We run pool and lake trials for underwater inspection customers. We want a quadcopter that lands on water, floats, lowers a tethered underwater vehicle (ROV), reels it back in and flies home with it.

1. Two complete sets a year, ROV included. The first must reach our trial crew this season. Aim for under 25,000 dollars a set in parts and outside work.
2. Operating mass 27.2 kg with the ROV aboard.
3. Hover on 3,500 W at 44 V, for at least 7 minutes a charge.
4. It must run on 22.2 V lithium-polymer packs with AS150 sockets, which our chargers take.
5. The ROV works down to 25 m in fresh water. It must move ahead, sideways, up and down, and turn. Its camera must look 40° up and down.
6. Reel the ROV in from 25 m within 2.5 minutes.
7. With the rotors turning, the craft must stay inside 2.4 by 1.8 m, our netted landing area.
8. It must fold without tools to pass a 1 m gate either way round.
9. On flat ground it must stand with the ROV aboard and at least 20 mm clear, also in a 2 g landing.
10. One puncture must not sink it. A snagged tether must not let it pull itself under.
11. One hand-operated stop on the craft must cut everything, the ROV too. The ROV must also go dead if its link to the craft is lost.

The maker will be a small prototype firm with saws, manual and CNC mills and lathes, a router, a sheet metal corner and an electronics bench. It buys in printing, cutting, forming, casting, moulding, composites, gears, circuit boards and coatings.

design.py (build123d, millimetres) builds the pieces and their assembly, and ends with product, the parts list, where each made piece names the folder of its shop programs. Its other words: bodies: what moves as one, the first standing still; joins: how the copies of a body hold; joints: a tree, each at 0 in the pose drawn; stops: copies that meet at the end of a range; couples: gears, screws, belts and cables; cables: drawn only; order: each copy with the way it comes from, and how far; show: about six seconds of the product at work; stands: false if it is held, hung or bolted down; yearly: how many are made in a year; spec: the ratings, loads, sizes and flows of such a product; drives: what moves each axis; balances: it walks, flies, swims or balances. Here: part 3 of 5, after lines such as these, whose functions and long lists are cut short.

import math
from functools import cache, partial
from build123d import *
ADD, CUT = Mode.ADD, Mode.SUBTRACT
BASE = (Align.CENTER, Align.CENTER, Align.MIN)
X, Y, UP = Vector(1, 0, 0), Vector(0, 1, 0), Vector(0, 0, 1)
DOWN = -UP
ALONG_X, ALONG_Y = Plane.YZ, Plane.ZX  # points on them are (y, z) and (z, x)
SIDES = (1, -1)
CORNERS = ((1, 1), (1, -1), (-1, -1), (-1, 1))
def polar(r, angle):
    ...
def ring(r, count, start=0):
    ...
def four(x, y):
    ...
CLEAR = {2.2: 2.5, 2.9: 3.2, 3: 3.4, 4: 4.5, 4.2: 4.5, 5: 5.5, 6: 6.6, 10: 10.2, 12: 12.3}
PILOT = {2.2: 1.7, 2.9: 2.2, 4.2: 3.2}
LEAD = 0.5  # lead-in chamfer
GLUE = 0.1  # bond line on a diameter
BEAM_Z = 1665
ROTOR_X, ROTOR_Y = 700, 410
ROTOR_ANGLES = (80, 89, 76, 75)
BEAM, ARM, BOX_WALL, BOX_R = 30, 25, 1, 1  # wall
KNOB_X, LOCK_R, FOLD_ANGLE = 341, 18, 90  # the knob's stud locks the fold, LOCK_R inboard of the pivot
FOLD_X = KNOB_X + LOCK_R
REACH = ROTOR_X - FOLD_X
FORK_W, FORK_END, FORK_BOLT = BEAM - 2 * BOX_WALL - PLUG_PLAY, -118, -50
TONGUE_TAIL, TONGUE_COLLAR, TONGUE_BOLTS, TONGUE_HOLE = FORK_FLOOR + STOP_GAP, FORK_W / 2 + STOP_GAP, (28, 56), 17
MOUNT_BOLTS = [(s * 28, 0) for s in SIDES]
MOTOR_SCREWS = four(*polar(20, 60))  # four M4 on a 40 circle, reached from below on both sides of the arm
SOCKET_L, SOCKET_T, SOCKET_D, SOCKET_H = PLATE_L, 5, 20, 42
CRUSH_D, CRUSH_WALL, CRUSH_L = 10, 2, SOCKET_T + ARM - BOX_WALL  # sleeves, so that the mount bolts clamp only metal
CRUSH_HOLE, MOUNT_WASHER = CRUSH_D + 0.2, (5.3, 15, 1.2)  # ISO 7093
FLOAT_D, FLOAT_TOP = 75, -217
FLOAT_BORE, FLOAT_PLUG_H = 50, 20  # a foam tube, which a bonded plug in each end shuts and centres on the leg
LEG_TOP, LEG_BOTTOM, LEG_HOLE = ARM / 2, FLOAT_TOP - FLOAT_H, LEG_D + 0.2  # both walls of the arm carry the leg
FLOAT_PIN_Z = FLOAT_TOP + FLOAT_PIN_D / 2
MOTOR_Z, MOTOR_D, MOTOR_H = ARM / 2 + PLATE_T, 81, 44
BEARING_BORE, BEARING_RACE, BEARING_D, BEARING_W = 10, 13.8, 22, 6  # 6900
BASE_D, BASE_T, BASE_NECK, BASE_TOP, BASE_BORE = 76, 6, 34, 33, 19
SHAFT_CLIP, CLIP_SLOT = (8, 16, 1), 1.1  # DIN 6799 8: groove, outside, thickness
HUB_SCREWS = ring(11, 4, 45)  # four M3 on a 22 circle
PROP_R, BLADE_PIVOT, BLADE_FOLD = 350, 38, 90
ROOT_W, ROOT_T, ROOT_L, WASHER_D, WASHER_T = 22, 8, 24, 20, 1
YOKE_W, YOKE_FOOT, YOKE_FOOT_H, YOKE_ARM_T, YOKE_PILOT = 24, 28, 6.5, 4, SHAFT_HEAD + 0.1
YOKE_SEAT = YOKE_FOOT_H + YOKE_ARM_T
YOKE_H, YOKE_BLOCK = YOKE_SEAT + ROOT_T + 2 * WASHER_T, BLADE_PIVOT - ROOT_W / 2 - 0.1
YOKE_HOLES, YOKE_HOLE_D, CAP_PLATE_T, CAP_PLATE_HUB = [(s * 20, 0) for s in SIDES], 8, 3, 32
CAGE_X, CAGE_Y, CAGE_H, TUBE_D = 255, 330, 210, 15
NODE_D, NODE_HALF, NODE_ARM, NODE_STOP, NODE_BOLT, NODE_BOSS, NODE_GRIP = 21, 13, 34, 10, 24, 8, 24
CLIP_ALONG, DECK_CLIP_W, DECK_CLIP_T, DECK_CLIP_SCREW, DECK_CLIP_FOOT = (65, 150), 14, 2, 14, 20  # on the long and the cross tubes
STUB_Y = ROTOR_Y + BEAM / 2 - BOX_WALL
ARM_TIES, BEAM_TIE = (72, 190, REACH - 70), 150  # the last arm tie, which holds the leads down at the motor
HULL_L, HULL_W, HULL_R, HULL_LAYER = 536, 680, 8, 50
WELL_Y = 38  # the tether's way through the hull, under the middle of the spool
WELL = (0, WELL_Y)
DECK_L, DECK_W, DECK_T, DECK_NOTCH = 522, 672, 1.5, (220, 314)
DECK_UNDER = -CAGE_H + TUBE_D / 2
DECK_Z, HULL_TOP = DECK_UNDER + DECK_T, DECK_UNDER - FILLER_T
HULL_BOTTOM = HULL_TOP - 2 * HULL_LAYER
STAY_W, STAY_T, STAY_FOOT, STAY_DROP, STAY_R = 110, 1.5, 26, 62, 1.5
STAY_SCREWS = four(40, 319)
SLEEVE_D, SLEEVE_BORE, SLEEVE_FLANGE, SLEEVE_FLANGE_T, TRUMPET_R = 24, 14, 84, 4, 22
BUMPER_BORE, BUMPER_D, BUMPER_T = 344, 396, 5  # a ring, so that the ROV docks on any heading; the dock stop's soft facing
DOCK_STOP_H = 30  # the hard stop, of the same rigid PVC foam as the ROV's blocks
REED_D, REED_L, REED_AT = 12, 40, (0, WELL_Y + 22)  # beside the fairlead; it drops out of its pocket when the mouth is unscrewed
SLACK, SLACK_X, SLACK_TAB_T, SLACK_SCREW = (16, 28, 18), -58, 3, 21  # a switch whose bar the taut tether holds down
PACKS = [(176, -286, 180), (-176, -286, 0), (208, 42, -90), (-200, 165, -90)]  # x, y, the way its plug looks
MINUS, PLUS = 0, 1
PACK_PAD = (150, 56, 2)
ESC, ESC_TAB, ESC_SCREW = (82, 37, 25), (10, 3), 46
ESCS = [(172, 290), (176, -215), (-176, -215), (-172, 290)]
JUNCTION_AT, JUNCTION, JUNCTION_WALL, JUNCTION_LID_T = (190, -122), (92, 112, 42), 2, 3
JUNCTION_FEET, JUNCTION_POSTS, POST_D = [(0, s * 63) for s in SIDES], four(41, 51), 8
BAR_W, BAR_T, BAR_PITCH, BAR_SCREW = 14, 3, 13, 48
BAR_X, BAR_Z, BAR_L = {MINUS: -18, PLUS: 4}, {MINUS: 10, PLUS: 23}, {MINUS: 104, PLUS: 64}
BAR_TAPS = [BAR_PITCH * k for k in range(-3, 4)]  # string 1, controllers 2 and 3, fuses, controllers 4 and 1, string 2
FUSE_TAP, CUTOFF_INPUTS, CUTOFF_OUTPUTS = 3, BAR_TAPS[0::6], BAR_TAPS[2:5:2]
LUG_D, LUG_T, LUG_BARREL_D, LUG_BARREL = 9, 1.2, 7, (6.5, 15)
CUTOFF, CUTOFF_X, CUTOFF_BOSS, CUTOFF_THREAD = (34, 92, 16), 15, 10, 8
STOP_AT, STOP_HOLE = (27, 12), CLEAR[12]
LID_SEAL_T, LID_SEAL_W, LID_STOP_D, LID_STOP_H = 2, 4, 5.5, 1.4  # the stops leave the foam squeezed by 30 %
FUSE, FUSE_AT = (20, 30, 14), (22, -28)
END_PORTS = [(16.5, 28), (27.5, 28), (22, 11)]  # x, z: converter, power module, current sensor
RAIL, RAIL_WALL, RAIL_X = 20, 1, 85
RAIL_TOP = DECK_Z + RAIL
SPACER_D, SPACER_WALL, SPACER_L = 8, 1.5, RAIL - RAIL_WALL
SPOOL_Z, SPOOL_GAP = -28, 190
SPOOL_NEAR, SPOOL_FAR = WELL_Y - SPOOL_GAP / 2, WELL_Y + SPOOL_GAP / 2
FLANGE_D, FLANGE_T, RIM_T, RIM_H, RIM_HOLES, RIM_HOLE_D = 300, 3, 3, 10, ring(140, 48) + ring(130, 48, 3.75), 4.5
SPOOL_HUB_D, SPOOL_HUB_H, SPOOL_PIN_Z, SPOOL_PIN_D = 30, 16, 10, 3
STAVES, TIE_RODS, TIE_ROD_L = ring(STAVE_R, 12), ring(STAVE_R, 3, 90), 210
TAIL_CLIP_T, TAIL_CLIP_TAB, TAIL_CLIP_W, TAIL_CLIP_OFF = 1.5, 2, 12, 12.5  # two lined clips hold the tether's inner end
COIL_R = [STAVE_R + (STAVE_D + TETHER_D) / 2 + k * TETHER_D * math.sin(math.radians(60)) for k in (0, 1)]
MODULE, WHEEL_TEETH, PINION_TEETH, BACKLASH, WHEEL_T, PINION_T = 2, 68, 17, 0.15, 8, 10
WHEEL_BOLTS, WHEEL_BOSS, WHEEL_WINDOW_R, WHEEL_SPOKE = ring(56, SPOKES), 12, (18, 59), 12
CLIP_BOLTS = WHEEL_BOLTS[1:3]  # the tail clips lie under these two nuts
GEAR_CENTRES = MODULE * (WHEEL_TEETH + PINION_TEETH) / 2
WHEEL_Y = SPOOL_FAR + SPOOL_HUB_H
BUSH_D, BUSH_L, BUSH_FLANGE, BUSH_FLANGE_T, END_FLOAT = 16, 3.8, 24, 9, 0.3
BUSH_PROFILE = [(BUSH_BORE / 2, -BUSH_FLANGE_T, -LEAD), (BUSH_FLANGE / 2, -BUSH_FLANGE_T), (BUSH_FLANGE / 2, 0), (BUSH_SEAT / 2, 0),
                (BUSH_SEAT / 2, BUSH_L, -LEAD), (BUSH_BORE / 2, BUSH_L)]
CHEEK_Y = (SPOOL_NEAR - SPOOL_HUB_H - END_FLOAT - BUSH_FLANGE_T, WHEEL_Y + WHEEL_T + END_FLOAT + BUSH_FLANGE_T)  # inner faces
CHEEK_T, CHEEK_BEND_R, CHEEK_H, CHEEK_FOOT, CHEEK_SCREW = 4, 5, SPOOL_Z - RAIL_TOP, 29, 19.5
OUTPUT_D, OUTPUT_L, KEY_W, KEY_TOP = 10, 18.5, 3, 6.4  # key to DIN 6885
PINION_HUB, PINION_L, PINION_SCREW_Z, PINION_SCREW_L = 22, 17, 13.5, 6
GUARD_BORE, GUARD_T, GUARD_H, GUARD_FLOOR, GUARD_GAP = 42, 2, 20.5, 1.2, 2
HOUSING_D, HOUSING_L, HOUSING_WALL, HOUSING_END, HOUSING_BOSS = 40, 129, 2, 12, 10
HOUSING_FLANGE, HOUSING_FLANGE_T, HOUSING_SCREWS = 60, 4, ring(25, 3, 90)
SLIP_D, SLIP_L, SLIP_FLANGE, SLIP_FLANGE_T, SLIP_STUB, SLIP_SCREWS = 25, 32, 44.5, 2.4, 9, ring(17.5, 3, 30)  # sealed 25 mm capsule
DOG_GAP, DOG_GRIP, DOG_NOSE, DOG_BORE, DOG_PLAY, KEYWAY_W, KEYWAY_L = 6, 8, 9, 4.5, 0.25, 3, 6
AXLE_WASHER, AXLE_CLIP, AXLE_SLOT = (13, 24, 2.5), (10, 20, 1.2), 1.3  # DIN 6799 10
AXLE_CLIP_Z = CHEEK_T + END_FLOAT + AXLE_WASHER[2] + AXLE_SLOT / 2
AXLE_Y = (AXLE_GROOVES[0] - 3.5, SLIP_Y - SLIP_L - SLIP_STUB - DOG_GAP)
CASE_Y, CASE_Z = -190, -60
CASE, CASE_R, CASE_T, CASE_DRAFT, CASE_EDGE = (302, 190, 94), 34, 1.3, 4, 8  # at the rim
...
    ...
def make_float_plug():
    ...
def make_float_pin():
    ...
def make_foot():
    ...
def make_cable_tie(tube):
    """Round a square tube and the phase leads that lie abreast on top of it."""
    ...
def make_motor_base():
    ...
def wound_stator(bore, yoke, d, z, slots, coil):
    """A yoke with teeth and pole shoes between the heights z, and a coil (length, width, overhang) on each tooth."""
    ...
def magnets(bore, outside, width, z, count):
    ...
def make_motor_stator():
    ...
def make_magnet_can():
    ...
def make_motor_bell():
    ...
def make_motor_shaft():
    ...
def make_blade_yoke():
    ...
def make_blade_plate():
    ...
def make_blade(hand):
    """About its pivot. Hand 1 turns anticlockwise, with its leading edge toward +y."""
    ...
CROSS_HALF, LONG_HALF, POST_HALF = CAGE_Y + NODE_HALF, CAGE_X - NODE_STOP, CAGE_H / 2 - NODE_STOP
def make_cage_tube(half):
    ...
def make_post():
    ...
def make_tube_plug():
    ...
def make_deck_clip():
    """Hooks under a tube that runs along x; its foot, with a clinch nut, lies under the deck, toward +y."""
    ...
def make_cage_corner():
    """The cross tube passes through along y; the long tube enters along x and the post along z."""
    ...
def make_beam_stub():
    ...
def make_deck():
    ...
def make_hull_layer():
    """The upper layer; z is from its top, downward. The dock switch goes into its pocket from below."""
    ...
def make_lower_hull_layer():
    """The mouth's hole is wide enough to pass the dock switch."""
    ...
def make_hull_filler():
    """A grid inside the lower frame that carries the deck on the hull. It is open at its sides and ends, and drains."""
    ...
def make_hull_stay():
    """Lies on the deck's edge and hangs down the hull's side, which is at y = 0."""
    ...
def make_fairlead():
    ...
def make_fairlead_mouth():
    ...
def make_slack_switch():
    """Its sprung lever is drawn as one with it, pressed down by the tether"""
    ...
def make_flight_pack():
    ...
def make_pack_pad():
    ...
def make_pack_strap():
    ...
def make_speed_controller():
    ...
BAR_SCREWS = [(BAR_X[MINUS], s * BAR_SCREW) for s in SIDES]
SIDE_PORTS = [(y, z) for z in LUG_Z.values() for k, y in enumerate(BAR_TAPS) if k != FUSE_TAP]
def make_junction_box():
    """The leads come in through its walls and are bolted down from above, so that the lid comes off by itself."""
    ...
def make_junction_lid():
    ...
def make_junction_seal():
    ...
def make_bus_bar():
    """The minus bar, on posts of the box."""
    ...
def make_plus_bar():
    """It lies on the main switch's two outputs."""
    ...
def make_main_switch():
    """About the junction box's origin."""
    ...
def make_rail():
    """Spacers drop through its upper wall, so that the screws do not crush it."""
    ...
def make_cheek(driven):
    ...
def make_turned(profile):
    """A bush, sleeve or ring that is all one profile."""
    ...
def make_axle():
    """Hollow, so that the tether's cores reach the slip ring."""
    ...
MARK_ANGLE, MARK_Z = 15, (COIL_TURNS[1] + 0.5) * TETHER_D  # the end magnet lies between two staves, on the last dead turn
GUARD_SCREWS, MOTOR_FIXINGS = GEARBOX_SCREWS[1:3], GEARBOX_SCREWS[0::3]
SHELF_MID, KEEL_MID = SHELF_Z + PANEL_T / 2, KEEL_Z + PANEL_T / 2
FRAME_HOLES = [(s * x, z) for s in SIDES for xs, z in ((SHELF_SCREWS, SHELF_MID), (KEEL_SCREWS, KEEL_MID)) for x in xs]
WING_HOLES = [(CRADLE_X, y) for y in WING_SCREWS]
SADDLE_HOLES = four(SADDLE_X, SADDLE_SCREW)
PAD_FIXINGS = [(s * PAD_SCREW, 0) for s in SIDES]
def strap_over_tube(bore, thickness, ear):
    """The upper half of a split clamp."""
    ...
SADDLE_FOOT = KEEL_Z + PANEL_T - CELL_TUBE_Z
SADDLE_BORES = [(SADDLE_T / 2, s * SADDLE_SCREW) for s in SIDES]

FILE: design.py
def make_battery_saddle():
    with BuildPart() as saddle:
        block(2 * SADDLE_EAR, (SADDLE_FOOT, 0), (0, SADDLE_T))
        holes(CELL_CLAMP_BORE, 0, SADDLE_T)
        holes(PILOT[4.2], -SADDLE_PILOT_L, 0, SADDLE_BORES, ALONG_Y)
        holes(PILOT[4.2], SADDLE_FOOT, SADDLE_FOOT + SADDLE_PILOT_L, SADDLE_BORES, ALONG_Y)
    return saddle.part


def make_battery_clamp():
    with BuildPart() as clamp:
        extrude(strap_over_tube(CELL_CLAMP_BORE, SADDLE_STRAP, SADDLE_EAR), SADDLE_T)
        holes(CLEAR[4.2], 0, EAR_T, SADDLE_BORES, ALONG_Y)
    return clamp.part


# ---- Pressure tubes
def tube_profile(d, ends):
    bore, seat, back, front = d / 2 - ACRYLIC_WALL, d / 2 - SEAT_WALL, ends[0] + SEAT_L, ends[1] - SEAT_L
    return [(seat, ends[0], -TUBE_LEAD), (d / 2, ends[0]), (d / 2, ends[1]), (seat, ends[1], -TUBE_LEAD), (seat, front), (bore, front), (bore, back), (seat, back)]


def land_profile(d, z):
    """What is turned off a tube for the clamp at z."""
    return [(r, z + along) for along, r in mirrored([(LAND_W / 2 + LAND_RAMP, d / 2), (LAND_W / 2, d / 2 - LAND_DEPTH)])]


def make_pressure_tube(d, ends, clamp):
    with BuildPart() as tube:
        turn(tube_profile(d, ends))
        for s in SIDES:
            turn(land_profile(d, s * clamp), CUT)
    return tube.part


def make_rov_battery():
    with BuildPart() as battery:
        rod(ROV_CELL_D, -ROV_CELL_L / 2, ROV_CELL_L / 2)
        holes(CELL_PIN_D, -ROV_CELL_L / 2, CELL_PIN_L - ROV_CELL_L / 2, CELL_POLES.values())
    return battery.part


def make_battery_plug():
    with BuildPart() as plug:
        turn([(0, -CELL_PIN_L), (CELL_PIN_D / 2, -CELL_PIN_L, -1), (CELL_PIN_D / 2, 0), (CELL_PLUG_D / 2, 0), (CELL_PLUG_D / 2, CELL_PLUG_L, -1), (0, CELL_PLUG_L)])
    return plug.part


def make_battery_spacer():
    """Bonded into the rear flange, it keeps the battery off the leads. The plugs pass a slot in it, which stops the battery turning.

    Fingers reach the plugs between its posts, before it goes into the tube behind the battery.
    """
    outside, plug, t = ROV_CELL_D / 2, flange_bore(CELL_TUBE_D) / 2 - GLUE, CELL_SPACER_RING
    with BuildPart() as spacer:
        turn([(CELL_PAD_BORE / 2, -CELL_SPACER_L), (outside, -CELL_SPACER_L, -LEAD), (outside, 0), (plug, 0), (plug, CELL_SPACER_PLUG, -LEAD),
              (plug - 2, CELL_SPACER_PLUG), (plug - 2, -t), (outside - t, -t), (outside - t, t - CELL_SPACER_L), (CELL_PAD_BORE / 2, t - CELL_SPACER_L)])
        with BuildSketch(Plane.XY.offset(t - CELL_SPACER_L)):
            Circle(outside + 1)
            with PolarLocations(outside, 3, 90):
                Rectangle(outside, CELL_SPACER_POST, mode=CUT)
        extrude(amount=CELL_SPACER_L - 2 * t, mode=CUT)
        across, height = CELL_POLES[PLUS]
        block(CELL_PAD_BORE + 1, (height - CELL_PLUG_D + t, height + CELL_PLUG_D - t), (-CELL_SPACER_L, t - CELL_SPACER_L))
        with BuildSketch(Plane.XY.offset(-CELL_SPACER_L)), Locations((0, height)):
            SlotCenterToCenter(2 * across, CELL_PLUG_D + 0.4)
        extrude(amount=t, mode=CUT)
    return spacer.part


def flange_bore(d):
    return d - 2 * SEAT_WALL - 2 * FLANGE_WALL


def flange_profile(d):
    spigot, bore = d / 2 - SEAT_WALL - SPIGOT_PLAY / 2, flange_bore(d) / 2
    return [(bore, -SPIGOT_L, -LEAD), (spigot, -SPIGOT_L, -1), (spigot, 0), (d / 2, 0), (d / 2, LIP_T, -LEAD), (bore, LIP_T)]


def seal_root(d):
    return d - 2 * SEAT_WALL - 2 * SEAL_DEPTH


def face_seal_r(d):
    return flange_bore(d) / 2 + FACE_LAND


def cap_screws(d):
    return ring(d / 2 - CAP_SCREW_EDGE, 6 if d == MAIN_D else 4, 30 if d == MAIN_D else 45)


def make_seal_flange(d):
    with BuildPart() as flange:
        turn(flange_profile(d))
        for z in SEAL_Z:
            groove(seal_root(d), SEAL_GROOVE, z, d)
        for s in SIDES:
            block((s * (d / 2 - PRY_DEPTH), s * d), d, (0, PRY_W), CUT)
        inner, outer = face_seal_r(d) - FACE_GROOVE / 2, face_seal_r(d) + FACE_GROOVE / 2
        turn([(inner, LIP_T - FACE_DEPTH), (outer, LIP_T - FACE_DEPTH), (outer, LIP_T), (inner, LIP_T)], CUT)
        holes(3, 0, LIP_T, cap_screws(d))
    return flange.part


def make_end_cap(d, ports):
    with BuildPart() as cap:
        rod(d, 0, CAP_T)
        holes(CLEAR[3], 0, CAP_T, cap_screws(d))
        if ports:
            holes(CLEAR[10], 0, CAP_T, ports)
    return cap.part


def make_dome():
    with BuildPart() as dome:
        with BuildSketch(Plane.XZ):
            with Locations((0, DOME_RING_T)):
                Circle(DOME_D / 2)
            Rectangle(DOME_D, DOME_RING_T, align=(Align.CENTER, Align.MIN))
            Rectangle(DOME_LIP, DOME_LIP_T, align=(Align.CENTER, Align.MIN))
            with Locations((0, DOME_RING_T)):
                Circle(DOME_D / 2 - DOME_WALL, mode=CUT)
            Rectangle(DOME_D - 2 * DOME_WALL, DOME_RING_T, align=(Align.CENTER, Align.MIN), mode=CUT)
            Rectangle(DOME_D, DOME_D, align=(Align.MIN, Align.MIN), mode=Mode.INTERSECT)
        revolve(axis=Axis.Z)
    return dome.part


DOME_RING_PROFILE = [(DOME_LIP / 2 + 0.15, 0, -0.3), (MAIN_D / 2, 0), (MAIN_D / 2, DOME_RING_T, -LEAD), (DOME_D / 2 + 0.3, DOME_RING_T),
                     (DOME_D / 2 + 0.3, DOME_LIP_T), (DOME_LIP / 2 + 0.15, DOME_LIP_T)]


def make_dome_ring():
    with BuildPart() as part:
        turn(DOME_RING_PROFILE)
        holes(CLEAR[3], 0, DOME_RING_T, cap_screws(MAIN_D))
    return part.part


def make_penetrator(bore):
    with BuildPart() as part:
        turn([(0, -PORT_THREAD), (5, -PORT_THREAD, -LEAD), (5, 0), (PORT_HEAD / 2, 0), (PORT_HEAD / 2, PORT_HEAD_H, -1.5), (0, PORT_HEAD_H)])
        for s in SIDES:
            block(PORT_HEAD, (s * 7.5, s * PORT_HEAD), (3, PORT_HEAD_H), CUT)  # spanner flats
        if bore:
            holes(bore, -PORT_THREAD, PORT_HEAD_H)
            holes(PORT_CUP, PORT_HEAD_H - PORT_CUP_L, PORT_HEAD_H)
    return part.part


def make_electronics_rack():
    """A shelf between two rings. The rear ring is bonded into the rear flange; the front one carries the camera's bracket."""
    bore, plug = MAIN_D - 2 * ACRYLIC_WALL - CAST_PLAY, flange_bore(MAIN_D) - 2 * GLUE
    with BuildPart() as rack:
        for x in (RACK_X[0], RACK_X[1] - RACK_T):
            rod(bore, x, x + RACK_T, plane=ALONG_X)
        rod(plug, RACK_X[0] - RACK_PLUG, RACK_X[0], plane=ALONG_X)
        holes(plug - 5, RACK_X[0] - RACK_PLUG, RACK_X[1], plane=ALONG_X)
        block((RACK_X[0] + RACK_T, RACK_X[1]), RACK_W, RACK_T)
        for s in SIDES:
            block((RACK_X[0] + RACK_T, RACK_X[1]), (s * RACK_W / 2, s * (RACK_W / 2 - RACK_T)), RACK_RIB)
        cut_windows(RACK_WINDOWS, 4, -RACK_T, RACK_T)
        bracket = (SERVO_TAB_Y[0] - BRACKET_T, SERVO_TAB_Y[0])
        block((RACK_X[1] - 6, TILT_X + SERVO_X[1] + SERVO_TAB + 1), bracket, BRACKET_H)
        block((TILT_X + SERVO_X[0] - 0.2, TILT_X + SERVO_X[1] + 0.2), bracket, SERVO_T + 0.4, CUT)
        holes(PILOT[2.2], *bracket, [(0, TILT_X + x) for x in SERVO_SCREWS], ALONG_Y)
    return rack.part


def make_servo():
    with BuildPart() as servo:
        block(SERVO_X, SERVO_Y, SERVO_T)
        block((SERVO_X[0] - SERVO_TAB, SERVO_X[1] + SERVO_TAB), SERVO_TAB_Y, SERVO_T)
        holes(CLEAR[2.2], *SERVO_TAB_Y, [(0, x) for x in SERVO_SCREWS], ALONG_Y)
        holes(SPLINE_D + 0.1, SERVO_Y[1] - 8, SERVO_Y[1], plane=ALONG_Y)
    return servo.part


def make_servo_spline():
    with BuildPart() as spline:
        rod(SPLINE_D, SERVO_Y[1] - 8, SPLINE_END, plane=ALONG_Y)
        block((SPLINE_FLAT, SPLINE_D), (SERVO_Y[1] + 0.5, 0), SPLINE_D, CUT)
        holes(PILOT[2.2], SPLINE_END - 7, SPLINE_END, plane=ALONG_Y)
    return spline.part


def make_camera_mount():
    with BuildPart() as mount:
        rod(11, *MOUNT_ARM, plane=ALONG_Y)
        block((0, CAMERA_X), MOUNT_ARM, 11)
        block((CAMERA_X - 2, CAMERA_X), CAMERA[1], CAMERA[2])
        holes(SPLINE_D + SPLINE_PLAY, MOUNT_ARM[0], SPLINE_END, plane=ALONG_Y)
        block((SPLINE_FLAT + SPLINE_PLAY / 2, SPLINE_D), MOUNT_ARM, SPLINE_D)  # flat for the servo's shaft
        holes(CLEAR[2.2], *MOUNT_ARM, plane=ALONG_Y)
    return mount.part


def make_camera():
    with BuildPart() as camera:
        block((CAMERA_X, CAMERA_X + CAMERA[0]), CAMERA[1], CAMERA[2])
        rod(LENS_D, CAMERA_X, CAMERA_X + CAMERA[0] + LENS_L, plane=ALONG_X)
    return camera.part


# ---- Thruster
FOOT_SCREW_Z = sum(FOOT_Z) / 2
ARM_PLANES = [ALONG_X.rotated((0, 0, a)) for a in ARM_ANGLES]


def make_nozzle():
    with BuildPart() as nozzle:
        turn(DUCT_PROFILE)
        slab(PAD_W, PAD_W, 4, DUCT_BORE / 2 - 4, PAD_H, [(0, PAD_CENTRE)], ALONG_X)
        holes(DUCT_BORE, DUCT_Z[0], DUCT_Z[1])
        turn(TAIL_PROFILE)
        with Locations((0, 0, DUCT_Z[0])), PolarLocations((POD_D + DUCT_BORE) / 4, len(ARM_ANGLES), ARM_ANGLES[0]):
            Box((DUCT_BORE - POD_D) / 2 + 2, STRUT_T, TAIL_Z - DUCT_Z[0], align=BASE)
        with Locations((0, 0, FOOT_Z[0])), PolarLocations(sum(FOOT_R) / 2, len(ARM_ANGLES), ARM_ANGLES[0]):
            Box(FOOT_R[1] - FOOT_R[0], FOOT_W + 0.3, DUCT_Z[1] - FOOT_Z[0], align=BASE, mode=CUT)
        for plane in ARM_PLANES:
            holes(CLEAR[2.2], FOOT_R[1], DUCT_D, [(0, FOOT_SCREW_Z)], plane)
            holes(4.8, FOOT_SCREW_R, DUCT_D, [(0, FOOT_SCREW_Z)], plane)
        holes(PILOT[2.9], PAD_H - PAD_DRILL, PAD_H, PAD_HOLES, ALONG_X)
    return nozzle.part


def make_thruster_base():
    """The cup with its bearing tube and four arms."""
    with BuildPart() as base:
        turn([(SLEEVE_SEAT / 2, STEM_END, -0.3), ((STEM_D - GLUE) / 2, STEM_END, -0.3), ((STEM_D - GLUE) / 2, SMALL_STATOR_Z[1]), (STEM_NECK / 2, SMALL_STATOR_Z[1]),
              (STEM_NECK / 2, WEB_Z[0]), (POD_D / 2 - CUP_WALL, WEB_Z[0]), (POD_D / 2 - CUP_WALL, CUP_Z), (POD_D / 2, CUP_Z), (POD_D / 2, WEB_Z[1]),
              (SLEEVE_SEAT / 2, WEB_Z[1], -0.3)])
        for plane in ARM_PLANES:
            with BuildSketch(plane.offset(POD_D / 2 - 1.5)), Locations((0, (CUP_Z + WEB_Z[1]) / 2)):
                Ellipse(STRUT_T / 2 + 0.5, (WEB_Z[1] - CUP_Z) / 2 - 0.2)
            with BuildSketch(plane.offset(FOOT_R[0] + 0.5)), Locations((0, FOOT_SCREW_Z)):
                Ellipse(STRUT_T / 2 + 0.5, FOOT_W / 2 - 0.5)
            loft()
            slab(FOOT_W, FOOT_Z[1] - FOOT_Z[0], 1, *FOOT_R, [(0, FOOT_SCREW_Z)], plane)
            holes(PILOT[2.2], FOOT_R[0] + 0.6, FOOT_R[1], [(0, FOOT_SCREW_Z)], plane)
        rod(6.5, CUP_Z, WEB_Z[1], NOSE_SCREWS)
        holes(PILOT[2.9], CUP_Z, WEB_Z[1], NOSE_SCREWS)
        holes(THRUSTER_LEAD_D + 0.5, WEB_Z[0], WEB_Z[1], [WIRE_AT])
    return base.part


def make_nose_cone():
    with BuildPart() as cone:
        turn(NOSE_PROFILE)
        holes(CLEAR[2.9], WEB_Z[1], NOSE_SEAT, NOSE_SCREWS)
        holes(NOSE_WELL_D, NOSE_SEAT, NOSE_TIP, NOSE_SCREWS)
        for _, y in NOSE_SCREWS:
            block(NOSE_WELL_D, (y, math.copysign(POD_D, y)), (NOSE_NOTCH_Z, NOSE_TIP), CUT)
        holes(THRUSTER_LEAD_D + 0.8, WEB_Z[1], NOSE_TIP, [WIRE_AT])
    return cone.part


def make_thruster_stator():
    with BuildPart() as stator:
        wound_stator(STEM_D, STEM_D + 3, SMALL_STATOR_D, SMALL_STATOR_Z, SMALL_SLOTS, (4, 4, 2))
        rod(THRUSTER_LEAD_D, SMALL_STATOR_Z[1] - 1, WEB_Z[1], [WIRE_AT])  # the potted lead
    return stator.part


def make_thruster_rotor():
    floor = SMALL_CAN_Z[0] + SMALL_CAN_END
    with BuildPart() as rotor:
        rod(SMALL_CAN_D, *SMALL_CAN_Z)
        holes(SMALL_CAN_BORE, floor, SMALL_CAN_Z[1])
        magnets(SMALL_MAGNET_BORE, SMALL_CAN_BORE, 5, SMALL_STATOR_Z, SMALL_POLES)
        rod(THRUST_D, floor, STEM_END - THRUST_T - THRUST_PLAY)
        turn([(0, floor), (SPINDLE_D / 2, floor), (SPINDLE_D / 2, SPINDLE_TOP, -LEAD), (0, SPINDLE_TOP)])
        holes(3, SMALL_CAN_Z[0], floor, SCREW_FIXINGS)
    return rotor.part


def make_collar():
    with BuildPart() as collar:
        turn(COLLAR_PROFILE)
        holes(3, 0, COLLAR_D, [(0, COLLAR_H / 2)], ALONG_X)
    return collar.part


def make_thruster_propeller(hand):
    end = SMALL_CAN_Z[0] - SCREW_END_T
    root, high = POD_D / 2 - 1, VANE_Z[1] - VANE_Z[0]
    with BuildPart() as propeller:
        for k in range(VANES):
            a = 360 * k / VANES
            edge = outline([polar(root, a), polar(SCREW_D / 2, a), polar(SCREW_D / 2, a + VANE_ANGLE), polar(root, a + VANE_ANGLE)], Plane.XY.offset(VANE_Z[0]))
            add(Solid.extrude_linear_with_rotation(edge.face(), (0, 0, VANE_Z[0]), (0, 0, high), VANE_TWIST))
            for edge_from in (a - VANE_ANGLE + 1, a + VANE_TWIST - 1):  # blunts both edges
                extrude(outline([(0, 0), polar(SCREW_D, edge_from), polar(SCREW_D, edge_from + 2 * VANE_ANGLE)]), SCREW_D, both=True, mode=CUT)
        rod(POD_D, end, SMALL_CAN_Z[1])
        holes(SMALL_CAN_D + 0.2, SMALL_CAN_Z[0], SMALL_CAN_Z[1])
        lead_in(SMALL_CAN_D + 0.2, SMALL_CAN_Z[1], 1)
        holes(CLEAR[3], end, SMALL_CAN_Z[0], SCREW_FIXINGS)
        if hand < 0:
            mirror(about=Plane.XZ, mode=Mode.REPLACE)
    return propeller.part


# ---- Places
def facing(point, out, x=None):
    """A place whose z axis looks along out: for a screw, the way its head looks."""
    return Location(Plane(point, x_dir=x, z_dir=out))


def each(frames, *places):
    return [frame * place for frame in frames for place in places]


def on(points, z, out=UP):
    return [facing((x, y, z), out, X) for x, y in points]


def lifted(frames, z):
    return each(frames, Pos(0, 0, z))


HANDS = [sx * sy for sx, sy in CORNERS]  # 1: the rotor turns anticlockwise, and its arm folds clockwise
CARRIER = Pos(0, 0, BEAM_Z)
BEAMS = [CARRIER * Pos(0, s * ROTOR_Y, 0) * Rot(0, 0, 90 - 90 * s) for s in SIDES]
FOLDS = [CARRIER * Pos(sx * FOLD_X, sy * ROTOR_Y, 0) * Rot(0, 0, 90 - 90 * sx) for sx, sy in CORNERS]
KNOBS = each(FOLDS, Pos(-LOCK_R, 0, BEAM / 2))
MOUNTS = each(FOLDS, Pos(REACH, 0, 0))
LEGS = [mount * Rot(0, 0, 45 - 45 * sy) for mount, (_, sy) in zip(MOUNTS, CORNERS)]
MOTORS = lifted(MOUNTS, MOTOR_Z)
ROTORS = [Pos(motor.position) * Rot(0, 0, angle) for motor, angle in zip(MOTORS, ROTOR_ANGLES)]
HUBS = lifted(ROTORS, MOTOR_H)
PIVOTS = each(HUBS, *[Rot(0, 0, a) * Pos(BLADE_PIVOT, 0, 0) for a in (0, 180)])
BLADES = lifted(PIVOTS, YOKE_SEAT + WASHER_T + ROOT_T / 2)
NODES = [CARRIER * Pos(sx * CAGE_X, sy * CAGE_Y, z) * Rot(0, 0, 90 + 90 * sx) * Rot(flip, 0, 0) for z, flip in ((-CAGE_H, 0), (0, 180)) for sx, sy in CORNERS]
DECK = CARRIER * Pos(0, 0, DECK_Z)
DECK_CLIPS = ([CARRIER * Pos(sx * CLIP_ALONG[0], sy * CAGE_Y, -CAGE_H) * Rot(0, 0, 90 + 90 * sy) for sx, sy in CORNERS]
              + [CARRIER * Pos(sx * CAGE_X, sy * CLIP_ALONG[1], -CAGE_H) * Rot(0, 0, 90 * sx) for sx, sy in CORNERS])
WELL_FRAME = CARRIER * Pos(*WELL, 0)
PACK_FRAMES = [DECK * Pos(x, y, PACK_PAD[2]) * Rot(0, 0, angle) for x, y, angle in PACKS]
JUNCTION_FRAME = DECK * Pos(*JUNCTION_AT, 0)
JUNCTION_LID = JUNCTION_FRAME * Pos(0, 0, JUNCTION[2])
LUGS = [JUNCTION_FRAME * Pos(BAR_X[pole], y, BAR_Z[pole] + BAR_T) * Rot(0, 0, 0 if (pole, k) == (PLUS, FUSE_TAP) else 180)
        for pole in (MINUS, PLUS) for k, y in enumerate(BAR_TAPS)]
OUTPUT_LUGS = [len(BAR_TAPS) + BAR_TAPS.index(y) for y in CUTOFF_OUTPUTS]
SPOOL = CARRIER * facing((0, 0, SPOOL_Z), Y, UP)
FLANGES = [CARRIER * facing((0, y, SPOOL_Z), s * Y, -s * X) for y, s in ((SPOOL_NEAR, -1), (SPOOL_FAR, 1))]
COIL = FLANGES[1] * Pos(0, 0, -SPOOL_GAP)
CHEEKS = [CARRIER * facing((0, y, SPOOL_Z), s * Y, -s * X) for y, s in zip(CHEEK_Y, (-1, 1))]
GEARMOTOR = CHEEKS[1] * Pos(0, -GEAR_CENTRES, CHEEK_T)
OUTPUT = GEARMOTOR * Rot(0, 0, 90 - 180 / PINION_TEETH)
PINION = OUTPUT * Pos(0, 0, WHEEL_Y + (WHEEL_T - PINION_T) / 2 - CHEEK_Y[1] - CHEEK_T)
HOUSING = CHEEKS[1] * Pos(0, 0, CHEEK_T)
SLIP_RING = HOUSING * Pos(0, 0, HOUSING_L)
CASE_FRAME = CARRIER * Pos(0, CASE_Y, CASE_Z)
TRAY_TOP = CASE_FRAME * Pos(0, 0, CASE_T + TRAY[2])

BOARD_FRAME = TRAY_TOP * Pos(*BOARD_AT, TRAY_BOSS_H)

ROV = Pos(*WELL, 0) * Rot(0, 0, ROV_YAW)
SIDE_PLATES = [ROV * facing((0, s * (INNER + SIDE_T / 2) + SIDE_T / 2, 0), -Y, X) for s in SIDES]
TOP_EDGES = [ROV * Pos(0, s * (INNER + SIDE_T / 2), ROV_H) for s in SIDES]
DOCK_PADS = each(TOP_EDGES, *[Pos(s * PAD_X, 0, 0) for s in SIDES])
DOCK_RINGS = each(TOP_EDGES, *[Pos(s * DOCK_RING_X, 0, 0) for s in SIDES])
FAIRINGS = [ROV * Pos(0, sy * FAIRING_Y, SHELF_Z + PANEL_T) * Rot(0, 0, 90 - 90 * sx) for sx, sy in CORNERS]
FOAMS = each(FAIRINGS, facing((0, FOAM_W / 2, 0), -Y, X))
CRADLES = [ROV * facing((s * CRADLE_X - CRADLE_T / 2, 0, MAIN_Z), X, Y) for s in SIDES]
SADDLES = [ROV * facing((s * SADDLE_X - SADDLE_T / 2, 0, CELL_TUBE_Z), X, Y) for s in SIDES]
SPINE_TOP = ROV * Pos(0, 0, SPINE_Z + SPINE[2])
MAIN_ENDS = [ROV * facing((x, 0, MAIN_Z), s * X, s * Y) for x, s in zip(MAIN_X, (-1, 1))]
CELL_ENDS = [ROV * facing((x, 0, CELL_TUBE_Z), s * X, s * Y) for x, s in zip(CELL_TUBE_X, (-1, 1))]
CELL = ROV * facing((0, 0, CELL_TUBE_Z), X, Y)
CELL_PLUGS = {pole: CELL * facing((*at, -ROV_CELL_L / 2), DOWN, X) for pole, at in CELL_POLES.items()}
MAIN_PORTS = each(MAIN_ENDS[:1], *on(PORTS, LIP_T + CAP_T))
BATTERY_PORTS = each(CELL_ENDS[:1], *on(CELL_PORTS, LIP_T + CAP_T))
SENSOR_PORT, VENT_PORT, LAMP_PORT, SUPPLY_PORTS, CELL_VENT = 9, 10, 11, {PLUS: 4, MINUS: 5}, 1
RACK = ROV * Pos(0, 0, MAIN_Z)
TILT = RACK * Pos(TILT_X, 0, 0)
LAMPS = [ROV * facing((LAMP_X, s * (INNER - LAMP_OFF), LAMP_Z), s * Y, X) for s in SIDES]
THRUSTERS = ([ROV * facing((sx * VECTOR_X, sy * VECTOR_Y, SHELF_Z - PAD_H), (sx * polar(1, VECTOR_ANGLE)[0], -sy * polar(1, VECTOR_ANGLE)[1], 0), UP) for sx, sy in CORNERS]
             + [ROV * facing((0, s * (INNER - PAD_H), LIFT_Z), DOWN, s * Y) for s in SIDES])
JOURNALS = [facing((0, 0, STEM_END), DOWN, X), Pos(0, 0, WEB_Z[1])]

PLACES = {
    "Beam": BEAMS, "Hinge fork": FOLDS, "Arm": FOLDS, "Arm plug": MOUNTS, "Leg": LEGS,
    "Fork bolt": each(FOLDS, Pos(FORK_BOLT, 0, BEAM / 2)),
    "Fork nut": each(FOLDS, facing((FORK_BOLT, 0, -BEAM / 2), DOWN, X)),
    "Hinge tongue": [fold * Rot(90 - 90 * hand, 0, 0) for fold, hand in zip(FOLDS, HANDS)],
    "Tongue bolt": each(FOLDS, *[Pos(x, 0, ARM / 2) for x in TONGUE_BOLTS]),
    "Tongue nut": each(FOLDS, *[facing((x, 0, -ARM / 2), DOWN, X) for x in TONGUE_BOLTS]),
    "Pivot bolt": lifted(FOLDS, BEAM / 2), "Pivot nut": each(FOLDS, facing((0, 0, -BEAM / 2), DOWN, X)), "Knob": KNOBS,
    "Arm tie": each(FOLDS, *[Pos(x, 0, 0) for x in ARM_TIES]),
    "Beam tie": each(BEAMS, *[Pos(s * BEAM_TIE, 0, 0) for s in SIDES]),
    "Motor plate": lifted(MOUNTS, ARM / 2),
    "Motor screw": each(MOUNTS, *on(MOTOR_SCREWS, ARM / 2, DOWN)),
    "Leg socket": lifted(MOUNTS, -ARM / 2),
    "Mount bolt": each(MOUNTS, *on(MOUNT_BOLTS, MOTOR_Z)), "Crush sleeve": each(MOUNTS, *on(MOUNT_BOLTS, -ARM / 2 - SOCKET_T)),
    "Mount washer": each(MOUNTS, *on(MOUNT_BOLTS, -ARM / 2 - SOCKET_T, DOWN)),
    "Mount nut": each(MOUNTS, *on(MOUNT_BOLTS, -ARM / 2 - SOCKET_T - MOUNT_WASHER[2], DOWN)),
    "Float": lifted(LEGS, LEG_BOTTOM), "Foot": lifted(LEGS, LEG_BOTTOM),
    "Float plug": each(LEGS, Pos(0, 0, FLOAT_TOP - FLOAT_PLUG_H), Pos(0, 0, LEG_BOTTOM)),
    "Float pin": each(LEGS, facing((0, 0, FLOAT_PIN_Z), X)),
    "Motor base": MOTORS, "Motor stator": MOTORS, "Magnet can": ROTORS, "Motor bell": ROTORS, "Motor shaft": ROTORS,
    "Bearing outer ring": each(MOTORS, facing((0, 0, BEARING_W), DOWN, X), Pos(0, 0, BASE_TOP - BEARING_W)),
    "Bearing inner ring": each(MOTORS, facing((0, 0, BEARING_W), DOWN, X), Pos(0, 0, BASE_TOP - BEARING_W)),
    "Retaining ring": lifted(ROTORS, -(CLIP_SLOT + SHAFT_CLIP[2]) / 2),
    "Blade yoke": HUBS, "Blade plate": lifted(HUBS, YOKE_H),
    "Hub screw": each(HUBS, *on(HUB_SCREWS, YOKE_H + CAP_PLATE_T)),
    "Blade anticlockwise": BLADES[0:2] + BLADES[4:6], "Blade clockwise": BLADES[2:4] + BLADES[6:8],
    "Blade washer": each(PIVOTS, Pos(0, 0, YOKE_SEAT), Pos(0, 0, YOKE_H - WASHER_T)),
    "Blade bolt": lifted(PIVOTS, YOKE_H + CAP_PLATE_T),
    "Blade nut": each(PIVOTS, facing((0, 0, YOKE_FOOT_H), DOWN, X)),

    "Cage corner": NODES,
    "Long tube": [CARRIER * facing((0, s * CAGE_Y, z), X, UP) for z in (-CAGE_H, 0) for s in SIDES],
    "Cross tube": [CARRIER * facing((s * CAGE_X, 0, z), Y, UP) for z in (-CAGE_H, 0) for s in SIDES],
    "Tube plug": [CARRIER * facing((sx * CAGE_X, sy * CROSS_HALF, -CAGE_H), sy * Y) for sx, sy in CORNERS],
    "Post": each([CARRIER], *on(four(CAGE_X, CAGE_Y), -CAGE_H / 2)),
    "Post bolt": each(NODES, facing((-NODE_GRIP / 2, 0, NODE_BOLT), -X)),
    "Post nut": each(NODES, facing((NODE_GRIP / 2, 0, NODE_BOLT), X)),
    "Beam stub": [CARRIER * facing((sx * CAGE_X, sy * STUB_Y, 0), -sy * Y) for sx, sy in CORNERS],
    "Beam bolt": [CARRIER * facing((sx * CAGE_X, sy * (ROTOR_Y + BEAM / 2), 0), sy * Y) for sx, sy in CORNERS],
    "Deck": lifted([CARRIER], DECK_UNDER),
    "Clinch nut": each([DECK], *on(FRAME_SCREWS, -DECK_T - DECK_CLIP_T, DOWN), *on(DECK_FIXINGS, -DECK_T, DOWN)),
    "Deck clip": DECK_CLIPS, "Deck screw": each([DECK], *on(FRAME_SCREWS, 0)),
    "Hull filler": lifted([CARRIER], HULL_TOP),
    "Hull layer": [CARRIER * facing((0, 0, HULL_TOP), DOWN, -X)], "Lower hull layer": lifted([CARRIER], HULL_BOTTOM),
    "Hull stay": [DECK * Rot(0, 0, a) * Pos(0, HULL_W / 2, 0) for a in (0, 180)],
    "Stay screw": each([DECK], *on(STAY_SCREWS, STAY_T)),
    "Fairlead": lifted([WELL_FRAME], DECK_Z), "Fairlead screw": each([DECK], *on(WELL_SCREWS, SLEEVE_FLANGE_T)),
    "Fairlead mouth": lifted([WELL_FRAME], HULL_BOTTOM), "Dock stop": lifted([WELL_FRAME], HULL_BOTTOM - DOCK_STOP_H),
    "Bumper": lifted([WELL_FRAME], HULL_BOTTOM - DOCK_STOP_H - BUMPER_T), "Dock switch": [CARRIER * Pos(*REED_AT, REED_Z)],
    "Slack switch": [DECK * Pos(SLACK_X, WELL_Y, 0)], "Slack switch screw": each([DECK], *on(SLACK_SCREWS, SLACK_TAB_T)),

    "Pack pad": lifted(PACK_FRAMES, -PACK_PAD[2]), "Flight pack": PACK_FRAMES, "Pack strap": PACK_FRAMES,
    "Speed controller": each([DECK], *on(ESCS, 0)),
    "Controller screw": each([DECK], *on(ESC_SCREWS + JUNCTION_SCREWS, ESC_TAB[1])),
    "Junction box": [JUNCTION_FRAME], "Junction lid": [JUNCTION_LID],
    "Grommet": each([JUNCTION_FRAME], *[facing((JUNCTION_WALL - JUNCTION[0] / 2, y, z), -X) for y, z in SIDE_PORTS],
                    *[facing((x, JUNCTION_WALL - JUNCTION[1] / 2, z), -Y) for x, z in END_PORTS]),
    "Junction seal": lifted([JUNCTION_LID], -LID_SEAL_T), "Fuse holder": [JUNCTION_FRAME * Pos(*FUSE_AT, JUNCTION_WALL + CUTOFF[2])],
    "Bus bar": [JUNCTION_FRAME * Pos(BAR_X[MINUS], 0, BAR_Z[MINUS])], "Plus bar": [JUNCTION_FRAME * Pos(BAR_X[PLUS], 0, BAR_Z[PLUS])],
    "Bar screw": each([JUNCTION_FRAME], *on(BAR_SCREWS, BAR_Z[MINUS] + BAR_T)),
    "Lug": LUGS, "Lug screw": lifted([lug for k, lug in enumerate(LUGS) if k not in OUTPUT_LUGS], LUG_T),
    "Output screw": lifted([LUGS[k] for k in OUTPUT_LUGS], LUG_T),
    "Lid screw": each([JUNCTION_LID], *on(JUNCTION_POSTS, JUNCTION_LID_T)),
    "Main switch": [JUNCTION_FRAME],
    "Stop button": [JUNCTION_LID * Pos(*STOP_AT, JUNCTION_LID_T)], "Button nut": [JUNCTION_LID * facing((*STOP_AT, 0), DOWN, X)],

    "Rail": [DECK * Pos(s * RAIL_X, 0, RAIL / 2) * Rot(0, 0, 90) for s in SIDES],
    "Rail spacer": each([DECK], *on(RAIL_FIXINGS, RAIL_WALL)),
    "Rail screw": [CARRIER * Pos(s * RAIL_X, y, RAIL_TOP + t) for y, t in zip(RAIL_SCREWS, (STAND_T, STAND_T, CHEEK_T, CHEEK_T)) for s in SIDES],
    "Rail end screw": each([DECK], *on(RAIL_FIXINGS[-2:], RAIL)),
    "Near cheek": CHEEKS[:1], "Drive cheek": CHEEKS[1:], "Axle bush": CHEEKS,
    "Axle washer": lifted(CHEEKS, CHEEK_T + END_FLOAT), "Axle clip": lifted(CHEEKS, AXLE_CLIP_Z - AXLE_CLIP[2] / 2),
    "Axle": [SPOOL], "Axle pin": [FLANGES[0] * facing((0, -SPOOL_HUB_D / 2, SPOOL_PIN_Z), Y)],
    "Spool flange": FLANGES, "Stave": each(FLANGES[1:], *on(STAVES, -SPOOL_GAP)),
    "Tie rod": each(FLANGES[1:], *on(TIE_RODS, (TIE_ROD_L - SPOOL_GAP) / 2)),
    "Tie nut": each(FLANGES, *on(TIE_RODS, FLANGE_T)),
    "Tether coil": [COIL], "End magnet": [COIL * Rot(0, 0, MARK_ANGLE) * facing((COIL_R[0], -MAGNET[2] / 2, MARK_Z), Y)],
    "Tail clip": each(FLANGES[1:], *on(CLIP_BOLTS, 0, DOWN)), "Axle potting": [SPOOL],
    "Spool wheel": lifted(FLANGES[1:], SPOOL_HUB_H),
    "Wheel bolt": each(FLANGES[1:], *on(WHEEL_BOLTS, SPOOL_HUB_H + WHEEL_T)),
    "Wheel nut": [FLANGES[1] * facing((*at, -TAIL_CLIP_TAB * (at in CLIP_BOLTS)), DOWN, X) for at in WHEEL_BOLTS],
    "Gearmotor": [GEARMOTOR], "Gearmotor shaft": [OUTPUT],
    "Gearmotor screw": each([GEARMOTOR], *on(MOTOR_FIXINGS, -CHEEK_T, DOWN)),
    "Pinion guard": [GEARMOTOR * facing((0, 0, -CHEEK_T), DOWN, -X)], "Guard screw": each([GEARMOTOR], *on(GUARD_SCREWS, -CHEEK_T - GUARD_T, DOWN)),
    "Pinion": [PINION], "Pinion screw": [PINION * facing((0, (OUTPUT_D - 0.02) / 2 + PINION_SCREW_L, PINION_SCREW_Z), Y)],
    "Slip ring housing": [HOUSING], "Housing screw": each([HOUSING], *on(HOUSING_SCREWS, HOUSING_FLANGE_T)),
    "Slip ring": [SLIP_RING], "Slip ring rotor": [SLIP_RING], "Drive dog": lifted([SPOOL], AXLE_Y[1] + DOG_GAP),
    "Slip ring screw": each([SLIP_RING], *on(SLIP_SCREWS, SLIP_FLANGE_T)),

    "Box stand": [CARRIER * Pos(0, STAND_Y, CASE_Z)],
    "Box tub": [CASE_FRAME * facing((0, 0, CASE[2]), DOWN, X)],
    "Box lid": lifted([CASE_FRAME], LID_Z - LID_SKIRT),
    "Gasket": lifted([CASE_FRAME], CASE[2] - GASKET_SQUEEZE),
    "Box strap": [CASE_FRAME * Pos(s * CASE_STRAP_X, 0, 0) for s in SIDES],
    "Gland": each([CASE_FRAME], *on([at for k, at in enumerate(BOX_PORTS) if k != BREATHER_PORT], 0, DOWN)),
    "Breather": each([CASE_FRAME], *on([BOX_PORTS[BREATHER_PORT]], 0, DOWN)), "Gland nut": each([CASE_FRAME], *on(BOX_PORTS, CASE_T)),
    "Avionics tray": lifted([CASE_FRAME], CASE_T),
    **{name: [TRAY_TOP * Pos(*at, AVIONICS_Z[name])] for name, (_, at) in AVIONICS.items()},
    "Winch board": [BOARD_FRAME], "Board screw": each([BOARD_FRAME], *on(BOARD_SCREWS, BOARD[2])),

    "Side plate": SIDE_PLATES,
    "Frame screw": [ROV * facing((x, s * ROV_W / 2, z), s * Y) for s in SIDES for x, z in FRAME_HOLES],
    "Centre panel": [ROV * facing((0, 0, SHELF_MID - sx * sy * PANEL_T / 2), sx * sy * UP, sx * X) for sx, sy in CORNERS],
    "Bottom panel": lifted([ROV], KEEL_Z),
    "Ballast": each([ROV], *on(BALLAST_AT, KEEL_Z + PANEL_T)),
    "Ballast screw": each([ROV], *on(BALLAST_AT, KEEL_Z + PANEL_T + BALLAST[2])),
    "Fairing": FAIRINGS, "Bow block": FOAMS[:2], "Buoyancy block": FOAMS[2:],
    "Fairing screw": each(FAIRINGS, *on([(x, 0) for x in FAIRING_SCREWS], -PANEL_T, DOWN)),
    "Dock pad": DOCK_PADS, "Pad screw": each(DOCK_PADS, *on(PAD_FIXINGS, PAD[2])),
    "Dock ring": DOCK_RINGS, "Ring screw": lifted(DOCK_RINGS, DOCK_RING_FLOOR),
    "Lamp": LAMPS, "Lamp screw": each(LAMPS, *on([(s * LAMP_SCREW, 0) for s in SIDES], LAMP_OFF + SIDE_T)),
    "Cradle": CRADLES, "Tube clamp": CRADLES,
    "Cradle liner": each(CRADLES, Pos(0, 0, CRADLE_T / 2) * Rot(0, 0, 180)), "Clamp liner": lifted(CRADLES, CRADLE_T / 2),
    "Cradle screw": [ROV * facing((sx * x, sy * y, SHELF_Z - WING_T), DOWN) for sx, sy in CORNERS for x, y in WING_HOLES],
    "Clamp screw": each([ROV], *on(four(CRADLE_X, CRADLE_SCREW), MAIN_Z + EAR_T)),
    "Spine": lifted([ROV], SPINE_Z), "Spine screw": [SPINE_TOP * Pos(s * CRADLE_X, 0, 0) for s in SIDES],
    "Eye bolt": [SPINE_TOP], "Eye nut": [SPINE_TOP * facing((0, 0, -SPINE[2]), DOWN, X)],
    "Tether grip": [ROV], "Magnet washer": lifted([ROV], GRIP_Z + GRIP_L), "Dock magnet": lifted([ROV], MAGNET_Z),
    "Battery saddle": SADDLES, "Battery clamp": SADDLES,
    "Saddle liner": each(SADDLES, Pos(0, 0, SADDLE_T / 2) * Rot(0, 0, 180)), "Battery clamp liner": lifted(SADDLES, SADDLE_T / 2),
    "Saddle screw": each([ROV], *on(SADDLE_HOLES, KEEL_Z, DOWN)), "Battery clamp screw": each([ROV], *on(SADDLE_HOLES, CELL_TUBE_Z + EAR_T)),

    "Main tube": [ROV * facing((0, 0, MAIN_Z), X, Y)], "Main flange": MAIN_ENDS,
    "Main seal": each(MAIN_ENDS, *[Pos(0, 0, z) for z in SEAL_Z]), "Main face seal": lifted(MAIN_ENDS, LIP_T - FACE_DEPTH / 2),
    "Rear cap": lifted(MAIN_ENDS[:1], LIP_T), "Dome": lifted(MAIN_ENDS[1:], LIP_T), "Dome ring": lifted(MAIN_ENDS[1:], LIP_T),
    "Main cap screw": each(MAIN_ENDS, *on(cap_screws(MAIN_D), LIP_T + CAP_T)),
    "Battery tube": [CELL], "Battery flange": CELL_ENDS,
    "Battery seal": each(CELL_ENDS, *[Pos(0, 0, z) for z in SEAL_Z]), "Battery face seal": lifted(CELL_ENDS, LIP_T - FACE_DEPTH / 2),
    "Battery port cap": lifted(CELL_ENDS[:1], LIP_T), "Battery blank cap": lifted(CELL_ENDS[1:], LIP_T),
    "Battery cap screw": each(CELL_ENDS, *on(cap_screws(CELL_TUBE_D), LIP_T + CAP_T)),
    "ROV battery": [CELL], "Battery pad": each([CELL], *[facing((0, 0, s * ROV_CELL_L / 2), s * UP, X) for s in (-1, 1)]),
    "Battery spacer": lifted(CELL_ENDS[:1], -SPIGOT_L), "Battery plug": list(CELL_PLUGS.values()),
    "Penetrator": [p for k, p in enumerate(MAIN_PORTS) if k not in (SENSOR_PORT, VENT_PORT)] + BATTERY_PORTS[0::2],
    "Depth sensor": [MAIN_PORTS[SENSOR_PORT]], "Vent plug": [MAIN_PORTS[VENT_PORT], BATTERY_PORTS[CELL_VENT]],
    "Port nut": each(MAIN_PORTS + BATTERY_PORTS, facing((0, 0, -CAP_T), DOWN, X)),
    "Electronics rack": [RACK], "Thruster driver": [RACK * Pos(DRIVER_X, y, RACK_T / 2) for y in DRIVER_Y],
    **{name: [RACK * facing((*at, s * RACK_T / 2), s * UP, X)] for name, (_, at, s) in ROV_BOARDS.items()},
    "Tilt servo": [TILT], "Servo shaft": [TILT], "Camera mount": [TILT], "Camera": [TILT],
    "Servo screw": [TILT * facing((x, SERVO_TAB_Y[1], 0), Y) for x in SERVO_SCREWS], "Horn screw": [TILT * facing((0, MOUNT_ARM[1], 0), Y)],

    "Nozzle": THRUSTERS, "Thruster base": THRUSTERS, "Nose cone": THRUSTERS, "Thruster stator": THRUSTERS, "Thruster rotor": THRUSTERS,
    "Right propeller": THRUSTERS[0::2], "Left propeller": THRUSTERS[1::2],
    "Sleeve bearing": each(THRUSTERS, *JOURNALS), "Shaft collar": lifted(THRUSTERS, COLLAR_Z),
    "Collar screw": each(THRUSTERS, facing((COLLAR_D / 2, 0, COLLAR_Z + COLLAR_H / 2), X)),
    "Propeller screw": each(THRUSTERS, *on(SCREW_FIXINGS, SMALL_CAN_Z[0] - SCREW_END_T, DOWN)),
    "Nose screw": each(THRUSTERS, *on(NOSE_SCREWS, NOSE_SEAT)),
    "Nozzle screw": each(THRUSTERS, *[Rot(0, 0, a) * facing((FOOT_SCREW_R, 0, FOOT_SCREW_Z), X) for a in ARM_ANGLES]),
    "Vector screw": each(THRUSTERS[:4], *[facing((PAD_H + PANEL_T, y, z), X) for y, z in PAD_HOLES]),
    "Lift screw": each(THRUSTERS[4:], *[facing((PAD_H + SIDE_T, y, z), X) for y, z in PAD_HOLES]),
}

SCREWS = {
    "Fork bolt": "ISO7380 M5x40", "Tongue bolt": "ISO7380 M5x35", "Motor screw": "ISO4762 M4x10", "Mount bolt": "ISO10642 M5x45",
    "Hub screw": "ISO4762 M3x30", "Post bolt": "ISO4762 M3x30", "Beam bolt": "ISO7380 M6x16", "Lug screw": "ISO7380 M4x6", "Output screw": "ISO7380 M4x10",
    "Pivot bolt": "ISO7380 M6x40", "Rail end screw": "ISO7380 M4x25",
    "Deck screw": "ISO7380 M4x6", "Stay screw": "ISO7380 M4x6", "Fairlead screw": "ISO7380 M4x8", "Controller screw": "ISO7380 M4x8",
    "Bar screw": "TAPPING 2.9x9.5", "Lid screw": "TAPPING 2.9x9.5", "Rail screw": "ISO7380 M4x30", "Wheel bolt": "ISO7380 M4x35",
    "Gearmotor screw": "ISO7380 M4x10", "Guard screw": "ISO7380 M4x12",
    "Slack switch screw": "ISO7380 M4x8", "Housing screw": "ISO7380 M4x8", "Slip ring screw": "TAPPING 4.2x13", "Board screw": "TAPPING 2.9x9.5",
    "Frame screw": "ISO7380 M5x25", "Ballast screw": "ISO7380 M5x20", "Fairing screw": "TAPPING 2.9x19", "Pad screw": "ISO10642 M4x25",
    "Ring screw": "ISO7380 M4x16", "Lamp screw": "ISO7380 M4x16", "Cradle screw": "ISO7380 M4x20", "Clamp screw": "ISO4762 M4x16",
    "Spine screw": "ISO7380 M4x12", "Saddle screw": "TAPPING 4.2x25", "Battery clamp screw": "TAPPING 4.2x22",
    "Main cap screw": "ISO4762 M3x12", "Battery cap screw": "ISO4762 M3x12",
    "Pinion screw": f"ISO4026 M4x{PINION_SCREW_L}", "Servo screw": "TAPPING 2.2x6.5", "Horn screw": "TAPPING 2.2x6.5", "Collar screw": "ISO4026 M3x3",
    "Propeller screw": "ISO7380 M3x6", "Nose screw": "TAPPING 2.9x13", "Nozzle screw": "TAPPING 2.2x9.5", "Vector screw": "TAPPING 2.9x19", "Lift screw": "TAPPING 2.9x16",
}
NUTS = {"Pivot nut": 6, "Fork nut": 5, "Tongue nut": 5, "Mount nut": 5, "Blade nut": 5, "Post nut": 3, "Tie nut": 4, "Wheel nut": 4, "Eye nut": 5}
O_RINGS = {"Main seal": (round(seal_root(MAIN_D)), SEAL_CORD), "Main face seal": (round(2 * face_seal_r(MAIN_D) - FACE_CORD), FACE_CORD),
           "Battery seal": (round(seal_root(CELL_TUBE_D)), SEAL_CORD), "Battery face seal": (round(2 * face_seal_r(CELL_TUBE_D) - FACE_CORD), FACE_CORD)}


def placed(name, piece=None):
    """Every copy of a piece; screws, locknuts and O-rings are drawn from their tables."""
    if piece is None:
        piece = make_screw(SCREWS[name]) if name in SCREWS else make_locknut(NUTS[name]) if name in NUTS else make_o_ring(*O_RINGS[name])
    return [place * piece for place in PLACES[name]]


if __name__ == "__main__":
    assembly = Compound(children=[
        *placed("Beam", make_beam()),  # Beam
        *placed("Hinge fork", make_hinge_fork()),  # Hinge fork
        *placed("Arm", make_arm()),  # Arm
        *placed("Arm plug", make_arm_plug()),  # Arm plug
        *placed("Leg", make_leg()),  # Leg
        *placed("Fork bolt"),  # Fork bolt
        *placed("Fork nut"),  # Fork nut
        *placed("Hinge tongue", make_hinge_tongue()),  # Hinge tongue
        *placed("Tongue bolt"),  # Tongue bolt
        *placed("Tongue nut"),  # Tongue nut
        *placed("Pivot bolt"),  # Pivot bolt
        *placed("Pivot nut"),  # Pivot nut
        *placed("Knob", make_knob()),  # Knob
        *placed("Arm tie", make_cable_tie(ARM)),  # Arm tie
        *placed("Beam tie", make_cable_tie(BEAM)),  # Beam tie
        *placed("Motor plate", make_motor_plate()),  # Motor plate
        *placed("Motor screw"),  # Motor screw
        *placed("Leg socket", make_leg_socket()),  # Leg socket
        *placed("Mount bolt"),  # Mount bolt
        *placed("Crush sleeve", make_ring(CRUSH_D - 2 * CRUSH_WALL, CRUSH_D, CRUSH_L)),  # Crush sleeve
        *placed("Mount washer", make_ring(*MOUNT_WASHER)),  # Mount washer
        *placed("Mount nut"),  # Mount nut
        *placed("Float", make_float()),  # Float
        *placed("Float plug", make_float_plug()),  # Float plug
        *placed("Foot", make_foot()),  # Foot
        *placed("Float pin", make_float_pin()),  # Float pin
        *placed("Motor base", make_motor_base()),  # Motor base
        *placed("Motor stator", make_motor_stator()),  # Motor stator
        *placed("Magnet can", make_magnet_can()),  # Magnet can
        *placed("Motor bell", make_motor_bell()),  # Motor bell
        *placed("Motor shaft", make_motor_shaft()),  # Motor shaft
        *placed("Bearing outer ring", make_ring(BEARING_RACE + 0.1, BEARING_D, BEARING_W)),  # Bearing outer ring
        *placed("Bearing inner ring", make_ring(BEARING_BORE, BEARING_RACE, BEARING_W)),  # Bearing inner ring
        *placed("Retaining ring", make_clip(*SHAFT_CLIP)),  # Retaining ring
        *placed("Blade yoke", make_blade_yoke()),  # Blade yoke
        *placed("Blade plate", make_blade_plate()),  # Blade plate
        *placed("Hub screw"),  # Hub screw
        *placed("Blade anticlockwise", make_blade(1)),  # Blade anticlockwise
        *placed("Blade clockwise", make_blade(-1)),  # Blade clockwise
        *placed("Blade washer", make_ring(6.4, WASHER_D, WASHER_T)),  # Blade washer
        *placed("Blade bolt", make_shoulder_screw()),  # Blade bolt
        *placed("Blade nut"),  # Blade nut
        *placed("Cage corner", make_cage_corner()),  # Cage corner
        *placed("Long tube", make_cage_tube(LONG_HALF)),  # Long tube
        *placed("Cross tube", make_cage_tube(CROSS_HALF)),  # Cross tube
        *placed("Tube plug", make_tube_plug()),  # Tube plug
        *placed("Post", make_post()),  # Post
        *placed("Post bolt"),  # Post bolt
        *placed("Post nut"),  # Post nut
        *placed("Beam stub", make_beam_stub()),  # Beam stub
        *placed("Beam bolt"),  # Beam bolt
        *placed("Deck", make_deck()),  # Deck
        *placed("Clinch nut", make_clinch_nut()),  # Clinch nut
        *placed("Deck clip", make_deck_clip()),  # Deck clip
        *placed("Deck screw"),  # Deck screw
        *placed("Hull filler", make_hull_filler()),  # Hull filler
        *placed("Hull layer", make_hull_layer()),  # Hull layer
        *placed("Lower hull layer", make_lower_hull_layer()),  # Lower hull layer
        *placed("Hull stay", make_hull_stay()),  # Hull stay
        *placed("Stay screw"),  # Stay screw
        *placed("Fairlead", make_fairlead()),  # Fairlead
        *placed("Fairlead screw"),  # Fairlead screw
        *placed("Fairlead mouth", make_fairlead_mouth()),  # Fairlead mouth
        *placed("Dock stop", make_ring(BUMPER_BORE, BUMPER_D, DOCK_STOP_H)),  # Dock stop
        *placed("Bumper", make_ring(BUMPER_BORE, BUMPER_D, BUMPER_T)),  # Bumper
        *placed("Dock switch", make_pin(REED_D, 0, REED_L)),  # Dock switch
        *placed("Slack switch", make_slack_switch()),  # Slack switch
        *placed("Slack switch screw"),  # Slack switch screw
        *placed("Pack pad", make_pack_pad()),  # Pack pad
        *placed("Flight pack", make_flight_pack()),  # Flight pack
        *placed("Pack strap", make_pack_strap()),  # Pack strap
        *placed("Speed controller", make_speed_controller()),  # Speed controller
        *placed("Controller screw"),  # Controller screw
        *placed("Junction box", make_junction_box()),  # Junction box
        *placed("Junction lid", make_junction_lid()),  # Junction lid
        *placed("Grommet", make_grommet()),  # Grommet
        *placed("Junction seal", make_junction_seal()),  # Junction seal
        *placed("Fuse holder", make_module(FUSE)),  # Fuse holder
        *placed("Bus bar", make_bus_bar()),  # Bus bar
        *placed("Plus bar", make_plus_bar()),  # Plus bar
        *placed("Bar screw"),  # Bar screw
        *placed("Lug", make_lug()),  # Lug
        *placed("Lug screw"),  # Lug screw
        *placed("Output screw"),  # Output screw
        *placed("Lid screw"),  # Lid screw
        *placed("Main switch", make_main_switch()),  # Main switch
        *placed("Stop button", make_stop_button()),  # Stop button
        *placed("Button nut", make_thin_nut(12)),  # Button nut
        *placed("Rail", make_rail()),  # Rail
        *placed("Rail spacer", make_ring(SPACER_D - 2 * SPACER_WALL, SPACER_D, SPACER_L)),  # Rail spacer
        *placed("Rail screw"),  # Rail screw
        *placed("Rail end screw"),  # Rail end screw
        *placed("Near cheek", make_cheek(False)),  # Near cheek
        *placed("Drive cheek", make_cheek(True)),  # Drive cheek
        *placed("Axle bush", make_turned(BUSH_PROFILE)),  # Axle bush
        *placed("Axle washer", make_ring(*AXLE_WASHER)),  # Axle washer
        *placed("Axle clip", make_clip(*AXLE_CLIP)),  # Axle clip
        *placed("Axle", make_axle()),  # Axle
        *placed("Axle pin", make_pin(SPOOL_PIN_D, 0, SPOOL_HUB_D)),  # Axle pin
